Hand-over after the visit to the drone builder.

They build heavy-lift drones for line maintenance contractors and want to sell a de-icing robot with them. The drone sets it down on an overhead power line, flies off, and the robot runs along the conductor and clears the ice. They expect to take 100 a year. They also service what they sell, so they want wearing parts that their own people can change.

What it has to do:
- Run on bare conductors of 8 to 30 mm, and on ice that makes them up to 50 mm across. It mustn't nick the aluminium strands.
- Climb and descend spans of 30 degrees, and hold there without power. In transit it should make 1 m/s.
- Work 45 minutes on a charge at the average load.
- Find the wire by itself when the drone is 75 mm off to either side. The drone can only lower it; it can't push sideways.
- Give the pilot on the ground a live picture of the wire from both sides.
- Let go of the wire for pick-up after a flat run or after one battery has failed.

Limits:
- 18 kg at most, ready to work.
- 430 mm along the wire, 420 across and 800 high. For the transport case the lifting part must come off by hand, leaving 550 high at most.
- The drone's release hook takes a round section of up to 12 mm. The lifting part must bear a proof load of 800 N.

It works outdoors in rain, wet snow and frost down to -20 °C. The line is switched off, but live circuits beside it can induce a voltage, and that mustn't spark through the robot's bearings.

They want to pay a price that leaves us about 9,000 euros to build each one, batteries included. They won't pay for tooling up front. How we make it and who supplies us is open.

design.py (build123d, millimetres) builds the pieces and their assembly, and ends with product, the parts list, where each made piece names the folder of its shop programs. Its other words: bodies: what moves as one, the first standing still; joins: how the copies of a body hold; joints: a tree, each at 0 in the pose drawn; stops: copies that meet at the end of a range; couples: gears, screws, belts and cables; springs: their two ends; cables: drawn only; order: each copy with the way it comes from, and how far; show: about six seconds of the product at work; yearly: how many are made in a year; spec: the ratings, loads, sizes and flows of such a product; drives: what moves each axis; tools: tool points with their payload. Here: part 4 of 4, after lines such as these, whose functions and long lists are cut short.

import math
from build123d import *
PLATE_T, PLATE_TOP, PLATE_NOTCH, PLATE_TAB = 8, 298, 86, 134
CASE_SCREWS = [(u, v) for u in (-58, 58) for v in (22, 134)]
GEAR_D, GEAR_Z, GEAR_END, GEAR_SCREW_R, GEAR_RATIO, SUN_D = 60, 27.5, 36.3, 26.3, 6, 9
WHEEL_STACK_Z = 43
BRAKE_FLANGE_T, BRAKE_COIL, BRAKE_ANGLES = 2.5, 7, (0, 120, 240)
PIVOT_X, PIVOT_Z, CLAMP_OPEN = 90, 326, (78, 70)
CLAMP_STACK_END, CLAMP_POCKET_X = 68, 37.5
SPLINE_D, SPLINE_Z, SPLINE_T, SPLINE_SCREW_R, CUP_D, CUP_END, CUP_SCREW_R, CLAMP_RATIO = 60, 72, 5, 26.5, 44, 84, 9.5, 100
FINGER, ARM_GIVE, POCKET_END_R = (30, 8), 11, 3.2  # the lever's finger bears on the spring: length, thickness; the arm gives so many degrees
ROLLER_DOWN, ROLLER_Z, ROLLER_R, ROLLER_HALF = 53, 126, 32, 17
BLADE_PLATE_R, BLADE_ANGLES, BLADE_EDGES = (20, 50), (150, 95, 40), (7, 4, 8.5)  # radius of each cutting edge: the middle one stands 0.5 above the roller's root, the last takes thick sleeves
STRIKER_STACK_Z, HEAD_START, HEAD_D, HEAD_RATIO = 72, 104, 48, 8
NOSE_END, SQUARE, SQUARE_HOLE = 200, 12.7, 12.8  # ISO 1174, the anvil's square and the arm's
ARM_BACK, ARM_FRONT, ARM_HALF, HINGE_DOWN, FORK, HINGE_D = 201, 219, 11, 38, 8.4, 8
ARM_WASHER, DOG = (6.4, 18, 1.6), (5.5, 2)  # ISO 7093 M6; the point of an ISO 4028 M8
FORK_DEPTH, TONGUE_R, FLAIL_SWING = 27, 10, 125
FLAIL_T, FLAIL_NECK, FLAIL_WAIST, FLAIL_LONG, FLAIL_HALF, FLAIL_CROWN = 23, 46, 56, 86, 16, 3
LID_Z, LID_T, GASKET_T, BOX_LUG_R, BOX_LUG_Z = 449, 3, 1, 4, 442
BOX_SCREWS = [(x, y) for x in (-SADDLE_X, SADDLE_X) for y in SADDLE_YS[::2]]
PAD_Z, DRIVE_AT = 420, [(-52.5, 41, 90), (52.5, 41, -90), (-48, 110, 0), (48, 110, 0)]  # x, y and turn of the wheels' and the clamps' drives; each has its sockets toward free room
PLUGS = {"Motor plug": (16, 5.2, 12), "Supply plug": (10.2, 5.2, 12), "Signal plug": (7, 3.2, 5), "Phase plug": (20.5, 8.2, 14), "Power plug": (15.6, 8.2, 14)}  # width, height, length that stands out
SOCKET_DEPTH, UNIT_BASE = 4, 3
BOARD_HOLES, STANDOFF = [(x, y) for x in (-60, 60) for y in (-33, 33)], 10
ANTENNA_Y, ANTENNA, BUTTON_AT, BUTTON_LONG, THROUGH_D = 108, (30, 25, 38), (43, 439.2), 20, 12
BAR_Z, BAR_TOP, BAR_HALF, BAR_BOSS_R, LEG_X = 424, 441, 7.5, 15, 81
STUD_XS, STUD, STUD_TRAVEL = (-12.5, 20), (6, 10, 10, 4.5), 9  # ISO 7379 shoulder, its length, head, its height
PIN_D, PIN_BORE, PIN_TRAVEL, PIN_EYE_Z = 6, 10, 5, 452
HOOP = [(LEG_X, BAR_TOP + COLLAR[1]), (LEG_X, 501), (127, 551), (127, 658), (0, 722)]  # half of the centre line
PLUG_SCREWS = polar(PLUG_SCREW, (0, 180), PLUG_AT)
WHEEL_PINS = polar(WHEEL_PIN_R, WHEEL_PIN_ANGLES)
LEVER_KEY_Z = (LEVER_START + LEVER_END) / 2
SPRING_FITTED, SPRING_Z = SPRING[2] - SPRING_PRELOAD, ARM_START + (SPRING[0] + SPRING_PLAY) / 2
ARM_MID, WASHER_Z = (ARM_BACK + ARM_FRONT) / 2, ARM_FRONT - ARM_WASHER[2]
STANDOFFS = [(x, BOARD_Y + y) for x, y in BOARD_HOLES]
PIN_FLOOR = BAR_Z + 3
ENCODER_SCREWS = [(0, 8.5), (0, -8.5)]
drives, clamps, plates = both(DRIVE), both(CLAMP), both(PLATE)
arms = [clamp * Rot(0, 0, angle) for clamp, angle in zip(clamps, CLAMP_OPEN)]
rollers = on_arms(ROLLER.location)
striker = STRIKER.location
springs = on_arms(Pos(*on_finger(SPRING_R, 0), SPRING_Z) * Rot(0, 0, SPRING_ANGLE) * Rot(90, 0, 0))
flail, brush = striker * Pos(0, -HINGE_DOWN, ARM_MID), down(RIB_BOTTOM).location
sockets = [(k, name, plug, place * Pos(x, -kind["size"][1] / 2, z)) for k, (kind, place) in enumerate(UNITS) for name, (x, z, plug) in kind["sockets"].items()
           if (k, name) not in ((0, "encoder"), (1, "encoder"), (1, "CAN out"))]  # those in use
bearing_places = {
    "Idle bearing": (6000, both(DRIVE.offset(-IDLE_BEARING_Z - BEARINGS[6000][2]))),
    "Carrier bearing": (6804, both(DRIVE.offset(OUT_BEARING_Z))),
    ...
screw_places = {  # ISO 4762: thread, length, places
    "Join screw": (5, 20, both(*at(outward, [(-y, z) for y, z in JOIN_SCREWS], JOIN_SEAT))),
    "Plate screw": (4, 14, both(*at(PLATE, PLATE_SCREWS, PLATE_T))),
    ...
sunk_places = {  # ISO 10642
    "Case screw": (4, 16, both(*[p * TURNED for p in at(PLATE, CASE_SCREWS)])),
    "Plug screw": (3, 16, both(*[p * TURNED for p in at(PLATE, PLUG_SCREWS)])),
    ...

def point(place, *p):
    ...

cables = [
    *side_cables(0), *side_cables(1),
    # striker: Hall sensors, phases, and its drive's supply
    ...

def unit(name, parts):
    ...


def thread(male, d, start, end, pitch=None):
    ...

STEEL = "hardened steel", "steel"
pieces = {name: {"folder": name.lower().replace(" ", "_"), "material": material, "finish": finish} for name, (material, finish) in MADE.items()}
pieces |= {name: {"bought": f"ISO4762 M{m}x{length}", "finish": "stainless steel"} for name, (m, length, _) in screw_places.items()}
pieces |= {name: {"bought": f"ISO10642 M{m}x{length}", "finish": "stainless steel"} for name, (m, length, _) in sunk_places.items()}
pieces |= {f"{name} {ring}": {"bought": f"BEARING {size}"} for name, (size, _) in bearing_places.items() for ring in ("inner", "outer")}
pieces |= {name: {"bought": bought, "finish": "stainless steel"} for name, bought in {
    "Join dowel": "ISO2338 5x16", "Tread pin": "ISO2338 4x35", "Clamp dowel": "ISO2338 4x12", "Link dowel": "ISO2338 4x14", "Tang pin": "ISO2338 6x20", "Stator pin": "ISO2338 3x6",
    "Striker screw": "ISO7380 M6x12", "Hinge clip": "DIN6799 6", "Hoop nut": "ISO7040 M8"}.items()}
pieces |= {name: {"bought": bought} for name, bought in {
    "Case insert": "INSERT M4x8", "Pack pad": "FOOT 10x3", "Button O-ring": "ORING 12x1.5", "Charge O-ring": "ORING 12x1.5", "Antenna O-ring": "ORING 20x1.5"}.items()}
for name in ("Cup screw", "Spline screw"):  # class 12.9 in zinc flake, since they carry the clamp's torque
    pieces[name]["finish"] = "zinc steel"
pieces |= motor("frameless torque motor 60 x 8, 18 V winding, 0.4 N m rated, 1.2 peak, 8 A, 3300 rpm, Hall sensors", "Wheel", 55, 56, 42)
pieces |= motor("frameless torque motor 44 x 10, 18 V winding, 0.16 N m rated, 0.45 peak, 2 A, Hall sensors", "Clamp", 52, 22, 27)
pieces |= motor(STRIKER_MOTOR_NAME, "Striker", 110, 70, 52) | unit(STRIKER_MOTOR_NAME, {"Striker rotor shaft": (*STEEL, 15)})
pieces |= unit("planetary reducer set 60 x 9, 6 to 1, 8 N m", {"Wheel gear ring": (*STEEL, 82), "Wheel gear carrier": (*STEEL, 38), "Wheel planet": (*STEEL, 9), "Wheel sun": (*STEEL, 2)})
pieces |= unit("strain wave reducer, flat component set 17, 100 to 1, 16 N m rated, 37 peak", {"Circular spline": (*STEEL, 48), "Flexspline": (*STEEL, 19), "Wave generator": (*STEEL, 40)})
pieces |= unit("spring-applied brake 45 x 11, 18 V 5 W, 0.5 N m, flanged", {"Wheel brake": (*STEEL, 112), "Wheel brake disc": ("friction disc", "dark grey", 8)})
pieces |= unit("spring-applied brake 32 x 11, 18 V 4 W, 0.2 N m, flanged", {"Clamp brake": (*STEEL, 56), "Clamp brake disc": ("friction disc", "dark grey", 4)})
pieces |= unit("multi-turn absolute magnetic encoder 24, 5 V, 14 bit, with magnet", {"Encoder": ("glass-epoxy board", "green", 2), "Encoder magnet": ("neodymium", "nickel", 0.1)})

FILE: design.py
pieces |= unit("impact wrench head with planetary gearbox, 8 to 1, 12.7 square, 300 N m in blows", {
    "Head nose case": ("die-cast aluminium", "#b4b5b8 paint", 98), "Head gear cover": ("die-cast aluminium", "aluminium", 30), "Head ring gear": (*STEEL, 45), "Head sun": (*STEEL, 1),
    "Head planet": (*STEEL, 12), "Head cam shaft": (*STEEL, 98), "Head spring": ("spring steel", "blackened steel", 23), "Head hammer": (*STEEL, 175), "Head ball": (*STEEL, 0.5),
    "Head anvil": (*STEEL, 88), "Head thrust washer": ("acetal", "white plastic", 1), "Head bush": ("sintered bronze", "bronze", 28)})
pieces |= unit("bullet camera 14 x 35, 5 V 0.5 W, composite video, IP67", {"Camera": ("stainless steel", "stainless steel", 18), "Camera window": ("glass", "black", 0.2)})
pieces |= unit("bonding brush 30 x 8 with a tuft of stainless fibre", {"Brush holder": ("stainless steel", "stainless steel", 4), "Brush tuft": ("soft felt of stainless fibre", "grey", 1)})
BOARD_CASE = "board on aluminium", "black"
pieces |= unit("brushless servo drive 10 to 40 V, 10 A, 30 A peak, CAN, Hall and encoder inputs, brake output", {"Servo drive": (*BOARD_CASE, 20)})
pieces |= unit("brushless servo drive 10 to 40 V, 30 A, 60 A peak, CAN, Hall inputs", {"Striker drive": (*BOARD_CASE, 34)})
pieces |= unit("video and data link 2.4 GHz, 4 Mbit/s, 9 to 30 V 6 W, two camera inputs with 5 V, CAN", {"Video link": (*BOARD_CASE, 18)})
for name, bought, grams in [("Motor plug", "keyed cable plug, three poles of 15 A, 30 peak, and five for Hall sensors", 2), ("Supply plug", "cable plug XT30, 15 A, 30 peak", 1),
                            ("Signal plug", "keyed cable plug, pitch 1, up to six poles of 1 A", 0.1),
                            ("Phase plug", "keyed cable plug, three snap-in contacts of 30 A, 60 peak", 5), ("Power plug", "cable plug XT60, 30 A, 60 peak", 3.5)]:
    pieces |= unit(bought, {name: ("PA6", "#f0c419 plastic" if grams > 0.5 else "white plastic", grams)})
for name, bought, material, finish, grams in [
    ("Wheel key", "parallel key DIN6885 A 4 x 4 x 40", "steel C45", "steel", 5), ("Lever key", "parallel key DIN6885 A 5 x 5 x 16", "steel C45", "steel", 3),
    ("Arm spring", "die spring ISO 10243 20 x 25, medium load, 98 N/mm, free length 25, travel 9.4", "chrome-vanadium spring steel", "blue paint", 21),
    ("Arm bush", "wrapped composite bush 14 x 16 x 20", "steel, bronze and PTFE", "steel", 7), ("Arm shim", "shim ring 14 x 20 x 0.3, DIN 988", "stainless steel", "stainless steel", 0.4),
    ("Arm circlip", "shaft circlip DIN 471 14 x 1", "stainless spring steel", "stainless steel", 0.7),
    ("Roller circlip", "shaft circlip DIN 471 10 x 1", "stainless spring steel", "stainless steel", 0.4), ("Pull ring", "split key ring 26", "stainless steel", "stainless steel", 2),
    ("Crossbar stud", "shoulder screw 6 x 10, M5, ISO 7379", "stainless steel", "stainless steel", 6), ("Standoff", "male-female hexagon standoff M3 x 10 + 5", "brass", "brass", 2),
    ("Shaft circlip", "shaft circlip DIN 471 25 x 1.2", "spring steel", "blackened steel", 1.8),
    ("Striker washer", "large washer ISO7093 M6, 18 x 1.6", "steel", "blackened steel", 2.8), ("Striker set screw", "dog point set screw ISO 4028 M8 x 8, class 45H", "steel", "zinc steel", 2),
    ("Wave washer", "wave spring washer for bearing 625, 15.6 x 12.8 x 0.2, 20 N", "spring steel", "blackened steel", 0.1), ("Flail bush", "steel-backed PTFE bush 8 x 10 x 8", "steel, bronze and PTFE", "steel", 1.7),
    ("Battery pack", "sealed lithium polymer battery pack 5S, 18.5 V 13 Ah 240 Wh, 60 A, 120 A in bursts, with protection and balancing board, thermistor, gauge, charging lead and hooded socket",
     "pouch cells in a shell", "#2d5fa8 plastic", 1400),
    ("Pack plug", "blind-mate battery plug, two poles, 70 A, 140 A in bursts, IP67, with lip seal and potted leads", "PBT", "black plastic", 14),
    ("Charge socket", "panel charging socket M12, 30 V 5 A, IP67, with screw cap", "PA6", "black plastic", 5), ("Charge nut", "panel nut M12 x 0.75", "brass", "nickel", 1.2),
    ("Brake resistor", "thick-film power resistor SOT-227, 2.7 ohm 200 W", "ceramic on copper", "black", 30),
    ("Antenna", "dual-band stub antenna 30 x 38, 868 MHz and 2.4 GHz, DC-grounded, two leads, M12 stud, IP67", "ASA", "#18181a plastic", 28), ("Antenna nut", "panel nut M12 x 1", "brass", "nickel", 3),
    ("Box seal", "bonded seal M4, 4.5 x 7 x 1, nitrile", "stainless steel", "stainless steel", 0.2),
    ("Stop button", "latching push button 12 mm, 36 V 2 A, IP67", "stainless steel", "stainless steel", 9), ("Button nut", "panel nut M12 x 0.75", "brass", "nickel", 1.2),
]:
    pieces |= unit(bought, {name: (material, finish, grams)})
for name, threads in {
    "Striker set screw": [thread(True, 8, (0, 0, DOG[1]), (0, 0, 8))],
    "Pack plug": [thread(False, 3, (*p, PLATE_T), (*p, PLATE_T + 10)) for p in PLUG_SCREWS],
    "Charge socket": [thread(True, THROUGH_D, (0, 0, 0), (0, 0, -8), 0.75)], "Charge nut": [thread(False, THROUGH_D, (0, 0, 0), (0, 0, 2.5), 0.75)],
    "Clamp brake": [thread(False, 2, (*p, BRAKE_COIL), (*p, BRAKE_COIL - 4)) for p in ENCODER_SCREWS],
    "Head anvil": [thread(False, 6, (0, 0, WASHER_Z - 0.5), (0, 0, ARM_FRONT - 14))],
    "Crossbar stud": [thread(True, 5, (0, 0, 0), (0, 0, -9.5))],
    "Standoff": [thread(True, 3, (0, 0, 0), (0, 0, -5)), thread(False, 3, (0, 0, STANDOFF), (0, 0, STANDOFF - 6))],
    "Antenna": [thread(True, THROUGH_D, (0, 0, 0), (0, 0, -LID_T - 4), 1)], "Antenna nut": [thread(False, THROUGH_D, (0, 0, 0), (0, 0, 3), 1)],
    "Stop button": [thread(True, THROUGH_D, (0, 0, 0), (0, 0, -12), 0.75)], "Button nut": [thread(False, THROUGH_D, (0, 0, 0), (0, 0, 2.5), 0.75)],
}.items():
    pieces[name]["threads"] = threads
pieces["Wave washer"]["flexible"] = True


# What moves as one. Side 0, the near one, has the front wheel and the rear clamp.
WHEELS, CLAMPS, ARMS, ROLLERS = ("front wheel", "rear wheel"), ("rear clamp", "front clamp"), ("rear arm", "front arm"), ("rear roller", "front roller")
COUNT = {name: len(row[-1]) for name, row in (screw_places | sunk_places).items()} | {f"{name} {ring}": len(row[1]) for name, row in bearing_places.items() for ring in ("inner", "outer")}
COUNT |= {"Wheel disc": 4, "Tread pin": 2 * len(WHEEL_PINS), "Wheel planet": 6, "Clamp dowel": 4, "Link dowel": 4, "Lead seal": 4, "Case insert": 2 * len(CASE_SCREWS), "Blade": len(BLADE_ANGLES), "Head planet": 3,
          "Servo drive": len(DRIVE_AT), "Standoff": len(STANDOFFS), "Pack pad": 4, "Box seal": len(BOX_SCREWS)} | {name: sum(row[2] == name for row in sockets) for name in PLUGS}
UNIT_COPIES = [f"Servo drive-{k + 1}" for k in range(len(DRIVE_AT))] + ["Striker drive-1", "Video link-1"]
PLUGGED = [(f"{name}-{n + 1}", UNIT_COPIES[k], place) for name in PLUGS for n, (k, _, _, place) in enumerate(row for row in sockets if row[2] == name)]


def every(*names):
    return [f"{name}-{k + 1}" for name in names for k in range(COUNT.get(name, 2))]


def of(side, *names):
    return [copy for name in names for copy in every(name)[side * len(every(name)) // 2:][:len(every(name)) // 2]]


def one(*names):
    return [f"{name}-1" for name in names]


def way(place, *p):
    return [round(a - b, 4) for a, b in zip((Location(place) * Pos(*p)).position, Location(place).position)]


def hinge(name, on, place, z, sense=1, **more):
    return {"name": name, "type": "hinge", "on": on, "moves": name, "at": point(place, 0, 0, z), "axis": way(place, 0, 0, sense), **more}


# A roller meets a conductor of 8 at -6.7 degrees, one of 20 at 1.6, one of 30 at 8.3 and a sleeve of 60 at 27. The lever goes on by 3 degrees at rated torque and by 9.5 at 30 N m
CLAMP_TRAVEL, GRIP = (-17, 86), 3
bodies = {  # planets go round with their carriers, and the impact head's hammer with its anvil, though it slips and strikes above 3 N m
    "frame": one("Cheek"),
    "striker": one("Head anvil", "Head cam shaft", "Head spring", "Head hammer", "Striker arm", "Striker washer", "Striker screw", "Striker set screw", "Hinge pin", "Hinge clip") + every("Head planet", "Head ball"),
    "striker rotor": one("Striker rotor shaft", "Striker rotor", "Head sun", "Cap bearing inner", "Pinion bearing inner"),
    "flail": one("Flail", "Flail tang", "Flail bush") + every("Tang pin", "Flail buffer"),
    "hoop": one("Crossbar", "Hoop", "Pin cap", "Pin spring") + every("Crossbar stud", "Hoop end", "Hoop nut", "Pin cap screw"),
    "lock pin": one("Lock pin", "Pull ring"),
}
joints = [
    hinge("striker", "frame", striker, NOSE_END), hinge("striker rotor", "frame", striker, STRIKER_STACK_Z),
    hinge("flail", "striker", flail, 0, range=[-FLAIL_SWING, FLAIL_SWING], holds_by="load"),
    {"name": "hoop", "type": "slide", "on": "frame", "moves": "hoop", "at": [0, 0, BAR_Z], "axis": [-1, 0, 0], "range": [0, STUD_TRAVEL], "after": {"lock pin": PIN_TRAVEL},
     "holds_by": one("Lock pin", "Hoop seat"), "lifts_off": True},  # the studs hold it down until they leave their keyholes at the end of its travel
    {"name": "lock pin", "type": "slide", "on": "hoop", "moves": "lock pin", "at": [0, 0, BAR_TOP], "axis": [0, 0, 1], "range": [0, PIN_TRAVEL]},
]
stops = [*[{"joint": "flail", "at": at_, "between": one("Flail buffer", "Striker arm")} for at_ in (-FLAIL_SWING, FLAIL_SWING)],
         *[{"joint": "hoop", "at": at_, "between": one("Crossbar stud", "Hoop seat")} for at_ in (0, STUD_TRAVEL)],
         {"joint": "lock pin", "at": 0, "between": one("Lock pin", "Crossbar")}, {"joint": "lock pin", "at": PIN_TRAVEL, "between": one("Lock pin", "Pin cap")}]
couples = [{"follows": "striker rotor", "drive": "striker", "ratio": HEAD_RATIO, "between": one("Head sun", "Head planet"), "unit": True}]
motors = [{"joint": "striker", "by": one("Striker stator", "Striker rotor"), "rated": 1.7, "peak": 4, "speed": 12600}]  # the free speed; it strikes at 1200 rpm, which throws the flail out again within each turn
# Screws go in with medium threadlocker, the drives' flanges and covers with face sealant, and the bearings have lip seals; only the carrier screws' threadlocker is listed
joins = [[*one("Striker stator", "Striker can"), "glue"], [*one("Pull ring", "Lock pin"), "linked"],
         *[["Hoop-1", end, "weld"] for end in every("Hoop end")],  # TIG fillets with 309L wire
         *[[dowel, cheek, "press"] for dowel, cheek in zip(every("Join dowel"), every("Cheek"))],
         *[[ring, "Striker rotor shaft-1", "press"] for ring in one("Cap bearing inner", "Pinion bearing inner")],  # their outer rings slide, and the wave washer takes up the play
         *[[pin, seat, "press"] for pin in every("Tang pin") for seat in one("Flail", "Flail tang")], [*one("Flail bush", "Flail tang"), "press"],
         *[[cheek, "Flail tang-1", "glue"] for cheek in every("Flail buffer")],  # bonded hot, with a rubber-to-metal primer
         *[[plug, seat, "press"] for plug, seat, _ in PLUGGED], [*one("Stator pin", "Striker can"), "press"],
         [*one("Head sun", "Striker rotor shaft"), "press"], [*one("Hinge clip", "Hinge pin"), "snap"], [*one("Can grommet", "Can cap"), "glue"]]
coils = [{"copy": "Pin spring-1", "from": ["lock pin", [0, 0, PIN_FLOOR + 1.5]], "to": ["hoop", [0, 0, BAR_TOP]]}]
for side, (wheel, clamp, arm, roller) in enumerate(zip(WHEELS, CLAMPS, ARMS, ROLLERS)):
    forward = 1 - 2 * side  # a positive turn of either wheel drives the robot forward
    bodies[wheel] = of(side, "Wheel shaft", "Wheel key", "Wheel disc", "Wheel spacer", "Tread", "Tread pin", "Wheel gear carrier", "Carrier screw", "Wheel planet", "Idle bearing inner", "Carrier bearing inner")
    bodies[f"{wheel} rotor"] = of(side, "Wheel rotor shaft", "Wheel rotor", "Wheel sun", "Wheel brake disc", "Wheel rotor bearing inner", "Wheel brake bearing inner")
    bodies[clamp] = of(side, "Flexspline", "Cup screw", "Clamp shaft", "Shaft circlip", "Lever key", "Clamp lever", "Arm shim", "Arm circlip",
                       "Clamp bearing inner", "Link bearing inner", "Pilot bearing outer")
    bodies[arm] = of(side, "Clamp arm", "Arm bush", "Arm spring", "Roller axle", "Axle screw", "Axle lock screw", "Roller circlip", "Roller bearing inner")
    bodies[f"{clamp} rotor"] = of(side, "Clamp rotor shaft", "Clamp rotor", "Wave generator", "Clamp brake disc", "Encoder magnet", "Pilot bearing inner", "Clamp brake bearing inner")
    bodies[roller] = of(side, "Roller", "Roller bearing outer")
    joints += [hinge(wheel, "frame", drives[side], 0, -forward), hinge(f"{wheel} rotor", "frame", drives[side], WHEEL_STACK_Z, -forward),
               hinge(clamp, "frame", clamps[side], LEVER_KEY_Z, -1, range=[CLAMP_OPEN[side] - angle for angle in CLAMP_TRAVEL[::-1]]),
               hinge(arm, clamp, clamps[side], ROLLER_Z, range=[0, ARM_GIVE]),
               hinge(f"{clamp} rotor", "frame", clamps[side], CLAMP_STACK_END, -1), hinge(roller, arm, rollers[side], 0)]
    stops += [{"joint": arm, "at": at_, "between": of(side, "Clamp arm", "Clamp lever")} for at_ in (0, ARM_GIVE)]
    coils += [{"copy": f"Arm spring-{side + 1}", "from": [clamp, point(springs[side], 0, 0, 0)], "to": [arm, point(springs[side], 0, 0, SPRING_FITTED)]}]
    couples += [{"follows": f"{wheel} rotor", "drive": wheel, "ratio": GEAR_RATIO, "between": of(side, "Wheel sun", "Wheel planet")[:2], "unit": True},
                {"follows": f"{clamp} rotor", "drive": clamp, "ratio": -CLAMP_RATIO, "between": of(side, "Wave generator", "Flexspline"), "unit": True}]
    # The two wheels roll on a radius of 30: they pull 153 N, 450 at most, and run at 1.5 m/s; their brakes hold 200 N, and a slope of 30 degrees asks 88, one of 55 asks 145
    # A clamp's motor winds its spring up to 12 N m and its brake holds that. The arm then rides over ice on the spring, 2.7 N m a degree: a lump of 5 gives the reducer 21 N m,
    # one of 7.5 gives 25, and the finger meets its shoulders at 12.5, with 34 of the 37 that the reducer bears
    motors += [{"joint": wheel, "by": of(side, "Wheel stator", "Wheel rotor"), "rated": 2.3, "peak": 6.8, "speed": 2880, "brake": True},
               {"joint": clamp, "by": of(side, "Clamp stator", "Clamp rotor"), "rated": 12, "peak": 33, "speed": 60, "brake": True}]
    joins += [[copy, *of(side, seat), kind] for kind, pairs in {
        "glue": {"Wheel stator": "Motor housing", "Wheel rotor": "Wheel rotor shaft", "Clamp stator": "Clamp housing", "Clamp rotor": "Clamp rotor shaft",
                 "Encoder magnet": "Clamp rotor shaft", "Camera": "Camera pod", "Case insert": "Battery case", "Wheel sun": "Wheel rotor shaft",
                 "Wave generator": "Clamp rotor shaft", "Pack pad": "Battery pack", "Duct grommet": "Motor cover", "Lead seal": "Lead cover", "Carrier screw": "Wheel shaft",
                 "Carrier bearing outer": "Cheek", "Wheel rotor bearing outer": "Motor housing", "Clamp bearing outer": "End plate", "Link bearing outer": "Link",
                 "Link bearing inner": "Clamp shaft", "Roller bearing inner": "Roller axle", "Wheel disc": "Tread", "Case gasket": "Guide plate"},
        "press": {"Wheel brake bearing outer": "Wheel brake", "Pilot bearing outer": "Clamp shaft", "Clamp brake bearing outer": "Clamp brake", "Clamp bearing inner": "Clamp shaft",
                  "Carrier bearing inner": "Wheel gear carrier", "Wheel rotor bearing inner": "Wheel rotor shaft", "Clamp dowel": "Clamp housing", "Link dowel": "Cheek", "Arm bush": "Clamp arm", "Roller bearing outer": "Roller"},
        "snap": {"Roller circlip": "Roller axle", "Shaft circlip": "Clamp shaft", "Arm circlip": "Clamp shaft"}}.items() for name, seat in pairs.items() for copy in of(side, name)]
    joins += [[*of(side, "Idle bearing outer"), *of(1 - side, "Cheek"), "glue"], *[[pin, disc, "press"] for pin in of(side, "Tread pin") for disc in of(side, "Wheel disc")]]
bodies["front arm"] += one("Blade plate") + every("Blade", "Blade screw", "Blade plate screw")


# Order of assembly
def put(copies, towards=None, travel=40):
    """A step; towards is the side that the copies come from."""
    return {"put": [copies] if isinstance(copies, str) else copies, **({"from": towards, "travel": travel} if towards else {})}


def group(name, *steps):
    return {"group": name, "steps": list(steps)}


def rings(side, name):
    return of(side, f"{name} inner", f"{name} outer")


def wheel_steps(s):
    """Shaft and gear go in from outside, and spacer and wheel onto the shaft from inside."""
    out, inward, discs, name = way(drives[s], 0, 0, 1), way(drives[s], 0, 0, -1), of(s, "Wheel disc"), WHEELS[s]
    return [group(f"{name} shaft", put(of(s, "Wheel shaft")), put(of(s, "Wheel key"), way(drives[s], 1, 0, 0), 10), put(of(s, "Wheel gear carrier"), out), put(of(s, "Carrier screw"), out)),
            put(of(s, "Wheel gear ring"), out), put(of(s, "Gear screw"), out), put(f"@{name} shaft", out, 80), put(of(s, "Wheel planet"), out), put(of(s, "Wheel spacer"), inward, 60),
            group(name, put(discs[0]), put(of(s, "Tread pin"), out, 60), put(of(s, "Tread"), out, 60), put(discs[1], out, 60)), put(f"@{name}", inward, 70)]


def clamp_steps(s):
    out, back = way(clamps[s], 0, 0, 1), way(clamps[s], 0, 0, -1)
    tip, root = way(rollers[s], 0, 0, 1), way(rollers[s], 0, 0, -1)
    name, inner_rings, outer_rings, locks = CLAMPS[s], of(s, "Roller bearing inner"), of(s, "Roller bearing outer"), of(s, "Axle lock screw")
    return [
        group(f"{name} rotor", put(of(s, "Clamp rotor shaft")), put(of(s, "Clamp rotor"), back), put(of(s, "Wave generator"), out), put(of(s, "Encoder magnet"), back, 10)),
        group(f"{name} shaft", put(of(s, "Clamp shaft")), put(rings(s, "Pilot bearing"), back), put(rings(s, "Clamp bearing"), out, 70), put(of(s, "Shaft circlip"), out, 60)),
        group(f"{name} output", put(of(s, "End plate")), put(f"@{name} shaft", out), put(of(s, "Flexspline"), back), put(of(s, "Cup screw"), back)),
        group(f"{name} brake", put(of(s, "Clamp brake")), put(rings(s, "Clamp brake bearing"), out), put(of(s, "Clamp brake disc"), out),
              put(of(s, "Encoder"), back), put(of(s, "Encoder screw"), back)),
        group(f"{name} cap", put(of(s, "Clamp cap")), put(f"@{name} brake", out), put(of(s, "Clamp brake screw"), out)),
        group(ROLLERS[s], put(of(s, "Roller")), put([inner_rings[0], outer_rings[0]], root), put([inner_rings[1], outer_rings[1]], tip), put(of(s, "Roller axle"), root, 60),
              put(of(s, "Roller circlip"), tip, 10)),
        group(f"{name} arm", put(of(s, "Clamp arm")), put(of(s, "Arm bush"), out), put(f"@{ROLLERS[s]}", tip, 70), put(of(s, "Axle screw"), root, 70),
              put(locks[0], out), put(locks[1], back), put(of(s, "Arm spring"), back)),
        group(name, put(of(s, "Clamp housing")), put(of(s, "Clamp dowel"), way(clamps[s], 1, 0, 0), 20), put(of(s, "Clamp stator", "Clamp windings"), back),
              put(of(s, "Circular spline"), out), put(f"@{name} rotor", out, 60), put(f"@{name} output", out), put(of(s, "Spline screw"), out),
              put(f"@{name} cap", back), put(of(s, "Cap screw"), back), put(of(s, "Lever key"), way(arms[s], 1, 0, 0), 10), put(of(s, "Clamp lever"), out, 60),
              put(of(s, "Arm shim"), out), put(f"@{name} arm", out, 70), put(of(s, "Arm circlip"), out, 20)),  # the finger's chamfer winds the spring up as the arm goes on
        group(f"{name} link", put(of(s, "Link")), put(rings(s, "Link bearing"), back, 20)),
    ]


def cheek_steps(s):
    out, inward, end = way(drives[s], 0, 0, 1), way(drives[s], 0, 0, -1), way(clamps[s], 0, 0, 1)
    return [put(of(s, "Cheek")), put(of(s, "Join dowel"), inward, 20), put(rings(s, "Carrier bearing"), out), put(rings(1 - s, "Idle bearing"), inward), put(f"@{CLAMPS[s]}", out),
            put(of(s, "Clamp bolt"), inward, 25), put(of(s, "Link dowel"), end, 20), put(f"@{CLAMPS[s]} link", end, 25), put(of(s, "Link screw"), end)]


def side_steps(s):
    """The half lies open. Each part comes with its leads, which are laid through the cheek's window into the open chamber before the covers go over them."""
    out, inward, face, under = way(drives[s], 0, 0, 1), way(drives[s], 0, 0, -1), way(plates[s], 0, 0, 1), way(plates[s], 0, 0, -1)
    name = WHEELS[s]
    return [
        group(f"{name} rotor", put(of(s, "Wheel rotor shaft")), put(of(s, "Wheel rotor"), inward)),
        group(f"{name} motor", put(of(s, "Motor housing")), put(rings(s, "Wheel rotor bearing"), out), put(of(s, "Wheel stator", "Wheel windings"), out), put(f"@{name} rotor", out),
              put(of(s, "Wheel sun"), inward, 15)),
        put(f"@{name} motor", out), put(of(s, "Housing screw"), out),
        group(f"pod {s + 1}", put(of(s, "Camera pod")), put(of(s, "Camera", "Camera window"), way(plates[s], 0, 1, 0), 45)),
        group(f"plate {s + 1}", put(of(s, "Guide plate")), put(of(s, "Case gasket"), face, 10), put(of(s, "Pack plug"), face), put(of(s, "Plug screw"), under, 25),
              put(f"@pod {s + 1}", face), put(of(s, "Pod screw"), face), put(of(s, "Case grommet"), face, 15), put(of(s, "Cable strip"), face), put(of(s, "Strip screw"), face)),
        {"put": [f"@plate {s + 1}"], "path": [way(drives[s], 0, 0, 1.5), way(plates[s], 0, -70, 0)]}, put(of(s, "Plate screw"), face, 20),
        group(f"{name} brake", put(of(s, "Wheel brake")), put(rings(s, "Wheel brake bearing"), inward), put(of(s, "Wheel brake disc"), inward)),
        group(f"{name} cover", put(of(s, "Motor cover")), put(f"@{name} brake", inward), put(of(s, "Wheel brake screw"), inward), put(of(s, "Duct grommet"), inward, 25)),
        group(f"lead cover {s + 1}", put(of(s, "Lead cover")), *[put(seal, way(drives[s], k, 0, 0), 10) for seal, k in zip(of(s, "Lead seal"), (1, -1))]),
        put(f"@{name} cover", out), put(of(s, "Motor cover screw"), out), put(f"@lead cover {s + 1}", out, 100), put(of(s, "Lead cover screw"), out, 100),
    ]

def case_steps(s):
    """The packs come last and plug themselves in, so no lead is live while the box is wired."""
    face, under, rear = way(plates[s], 0, 0, 1), way(plates[s], 0, 0, -1), way(plates[s], -1, 0, 0)
    return [
        group(f"pack {s + 1}", put(of(s, "Battery pack")), put(of(s, "Pack pad"), face, 10)),
        group(f"case {s + 1}", put(of(s, "Battery case")), put(of(s, "Case insert"), under, 20), put(of(s, "Charge O-ring"), rear, 10), put(of(s, "Charge socket"), rear, 15),
              {"put": of(s, "Charge nut"), "path": [way(plates[s], 10, 0, 0), way(plates[s], 10, -20, 0), way(plates[s], 0, 0, -45)]}, put(f"@pack {s + 1}", under, 75)),
        put(f"@case {s + 1}", face), put(of(s, "Case screw"), under, 25),
    ]


UP, DOWN, AHEAD, BEHIND, NEAR, FAR = [0, 0, 1], [0, 0, -1], [0, -1, 0], [0, 1, 0], [-1, 0, 0], [1, 0, 0]
order = [
    *clamp_steps(0), *clamp_steps(1),
    *cheek_steps(0), *wheel_steps(0), *side_steps(0), group("far half", *cheek_steps(1), *wheel_steps(1), *side_steps(1)), put("@far half", FAR, 90),
    put(of(0, "Join screw"), NEAR), put(of(1, "Join screw"), FAR), put(one("Brush holder", "Brush tuft"), DOWN, 130), put(every("Brush screw"), DOWN, 130),
    group("impact head", put(one("Head nose case", "Head bush", "Head thrust washer", "Head anvil", "Head hammer", "Head spring", "Head cam shaft", "Head ring gear", "Head gear cover")
                             + every("Head ball", "Head planet"))),
    group("can cap", put("Can cap-1"), put("Wave washer-1", AHEAD, 20)),
    group("striker rotor", put(one("Striker rotor shaft", "Striker rotor")), put(one("Cap bearing inner", "Cap bearing outer"), BEHIND, 20),
          put(one("Pinion bearing inner", "Pinion bearing outer"), AHEAD, 25), put("Head sun-1", AHEAD, 20)),
    group("flail", put("Flail tang-1"), put("Flail bush-1", AHEAD, 15), put("Flail buffer-1", BEHIND, 10), put("Flail buffer-2", AHEAD, 10),
          put("Flail-1", DOWN), put(every("Tang pin"), BEHIND, 25)),
    group("striker arm", put("Striker arm-1"), put("@flail", DOWN), put("Hinge pin-1", AHEAD), put("Hinge clip-1", UP, 15)),
    group("striker", put("Striker can-1"), put("Stator pin-1", DOWN, 15), put(one("Striker stator", "Striker windings"), AHEAD, 100), put("@impact head", AHEAD, 70), put(every("Nose screw"), AHEAD),
          put("@striker rotor", BEHIND, 80), put("@can cap", BEHIND), put(every("Can cap screw"), BEHIND), put("Can grommet-1", BEHIND, 10),
          put("@striker arm", AHEAD), put("Striker washer-1", AHEAD, 10), put("Striker screw-1", AHEAD, 20), put("Striker set screw-1", NEAR, 15)),
    put("@striker", UP, 60), put(every("Saddle screw"), UP), put("Cable cover-1", UP), put(every("Cable cover screw"), UP),
    group("blades", put("Blade plate-1"), put(every("Blade"), AHEAD, 20), put(every("Blade screw"), BEHIND, 20)), put("@blades", AHEAD), put(every("Blade plate screw"), AHEAD, 60),
    put("Hoop seat-1", UP), put(every("Seat screw"), UP),
    put("Control box-1", UP), put(every("Box seal"), UP), put(every("Box screw"), UP), put("Cable seal-1", UP), put("Seal frame-1", UP), put(every("Frame screw"), UP),
    put(UNIT_COPIES + one("Brake resistor"), UP), put(every("Drive screw", "Resistor screw"), UP),
    *[{"put": [plug], "path": [way(place, 0, -SOCKET_DEPTH - 0.5, 0), [0, 0, 40]]} for plug, _, place in sorted(PLUGGED, key=lambda row: round(row[2].position.Z, 1))], put(every("Standoff"), UP),
    put("Button O-ring-1", FAR, 10), put("Stop button-1", FAR), put("Button nut-1", NEAR, 25), put("Controller board-1", UP), put(every("Board screw"), UP), put("Gasket-1", UP, 10),
    group("lid", put("Lid-1"), put("Antenna O-ring-1", UP, 10), put("Antenna-1", UP, 15), put("Antenna nut-1", DOWN, 10)), put("@lid", UP), put(every("Lid screw"), UP),
    group("hoop bar", put("Hoop-1"), put(every("Hoop end"), DOWN, 20)),
    group("hoop", put("Crossbar-1"), put(every("Crossbar stud"), DOWN, 15), put("@hoop bar", UP), put(every("Hoop nut"), DOWN, 20)),
    {"put": ["@hoop"], "path": [[-STUD_TRAVEL, 0, 0], [0, 0, 40]]},
    put("Lock pin-1", UP), put("Pin spring-1", UP), put("Pin cap-1", UP), put(every("Pin cap screw"), UP), {"put": ["Pull ring-1"], "along": "Lock pin-1"},
    *case_steps(0), *case_steps(1),
]

GRAMS = 17200
PROOF_LOAD = 800
product = {
    "name": "Power line de-icing robot", "yearly": 100, "pieces": pieces, "bodies": bodies, "joins": joins, "joints": joints, "stops": stops, "couples": couples, "drives": motors,
    "springs": coils,
    "tools": [{"on": "Flail-1", "at": point(striker, 0, -HINGE_DOWN - FLAIL_LONG, ARM_MID), "payload_kg": 0},
              *[{"on": f"Roller-{s + 1}", "at": point(rollers[s], 0, 0, 0), "payload_kg": 11} for s in (0, 1)]],  # the squeeze at rated torque; the brake keeps a grip of 220 N
    "cables": cables, "order": order,
    "show": [{"move": dict(zip(CLAMPS, CLAMP_OPEN)), "seconds": 1.2},
             {"move": {clamp: angle + GRIP for clamp, angle in zip(CLAMPS, CLAMP_OPEN)} | dict.fromkeys(ARMS, GRIP), "seconds": 0.3},
             {"move": {"front wheel": 540, "rear wheel": 540, "rear roller": 600, "front roller": -600, "striker": 720, "flail": -25, "front arm": 2 * GRIP}, "seconds": 1.5, "steady": True},
             {"move": {"front wheel": 1080, "rear wheel": 1080, "rear roller": 1200, "front roller": -1200, "striker": 1440, "flail": 0, "front arm": GRIP}, "seconds": 1.5, "steady": True},
             {"move": dict.fromkeys(CLAMPS + ARMS, 0), "seconds": 1.5}],
    "spec": {"grams": GRAMS, "volts": 18, "watts": 400, "run_hours": 0.75,  # on average the striker takes 250 W, the wheels 110 and the rest 40: 300 of the packs' 480 Wh; 27 minutes at full load
             "loads": [{"on": "Hoop-1", "newtons": PROOF_LOAD, "way": UP, "at": [0, 0, HOOP[-1][1] - 3]},
                       *[{"joint": clamp, "newton_metres": 30} for clamp in CLAMPS], *[{"joint": wheel, "newton_metres": 4} for wheel in WHEELS]]},
}
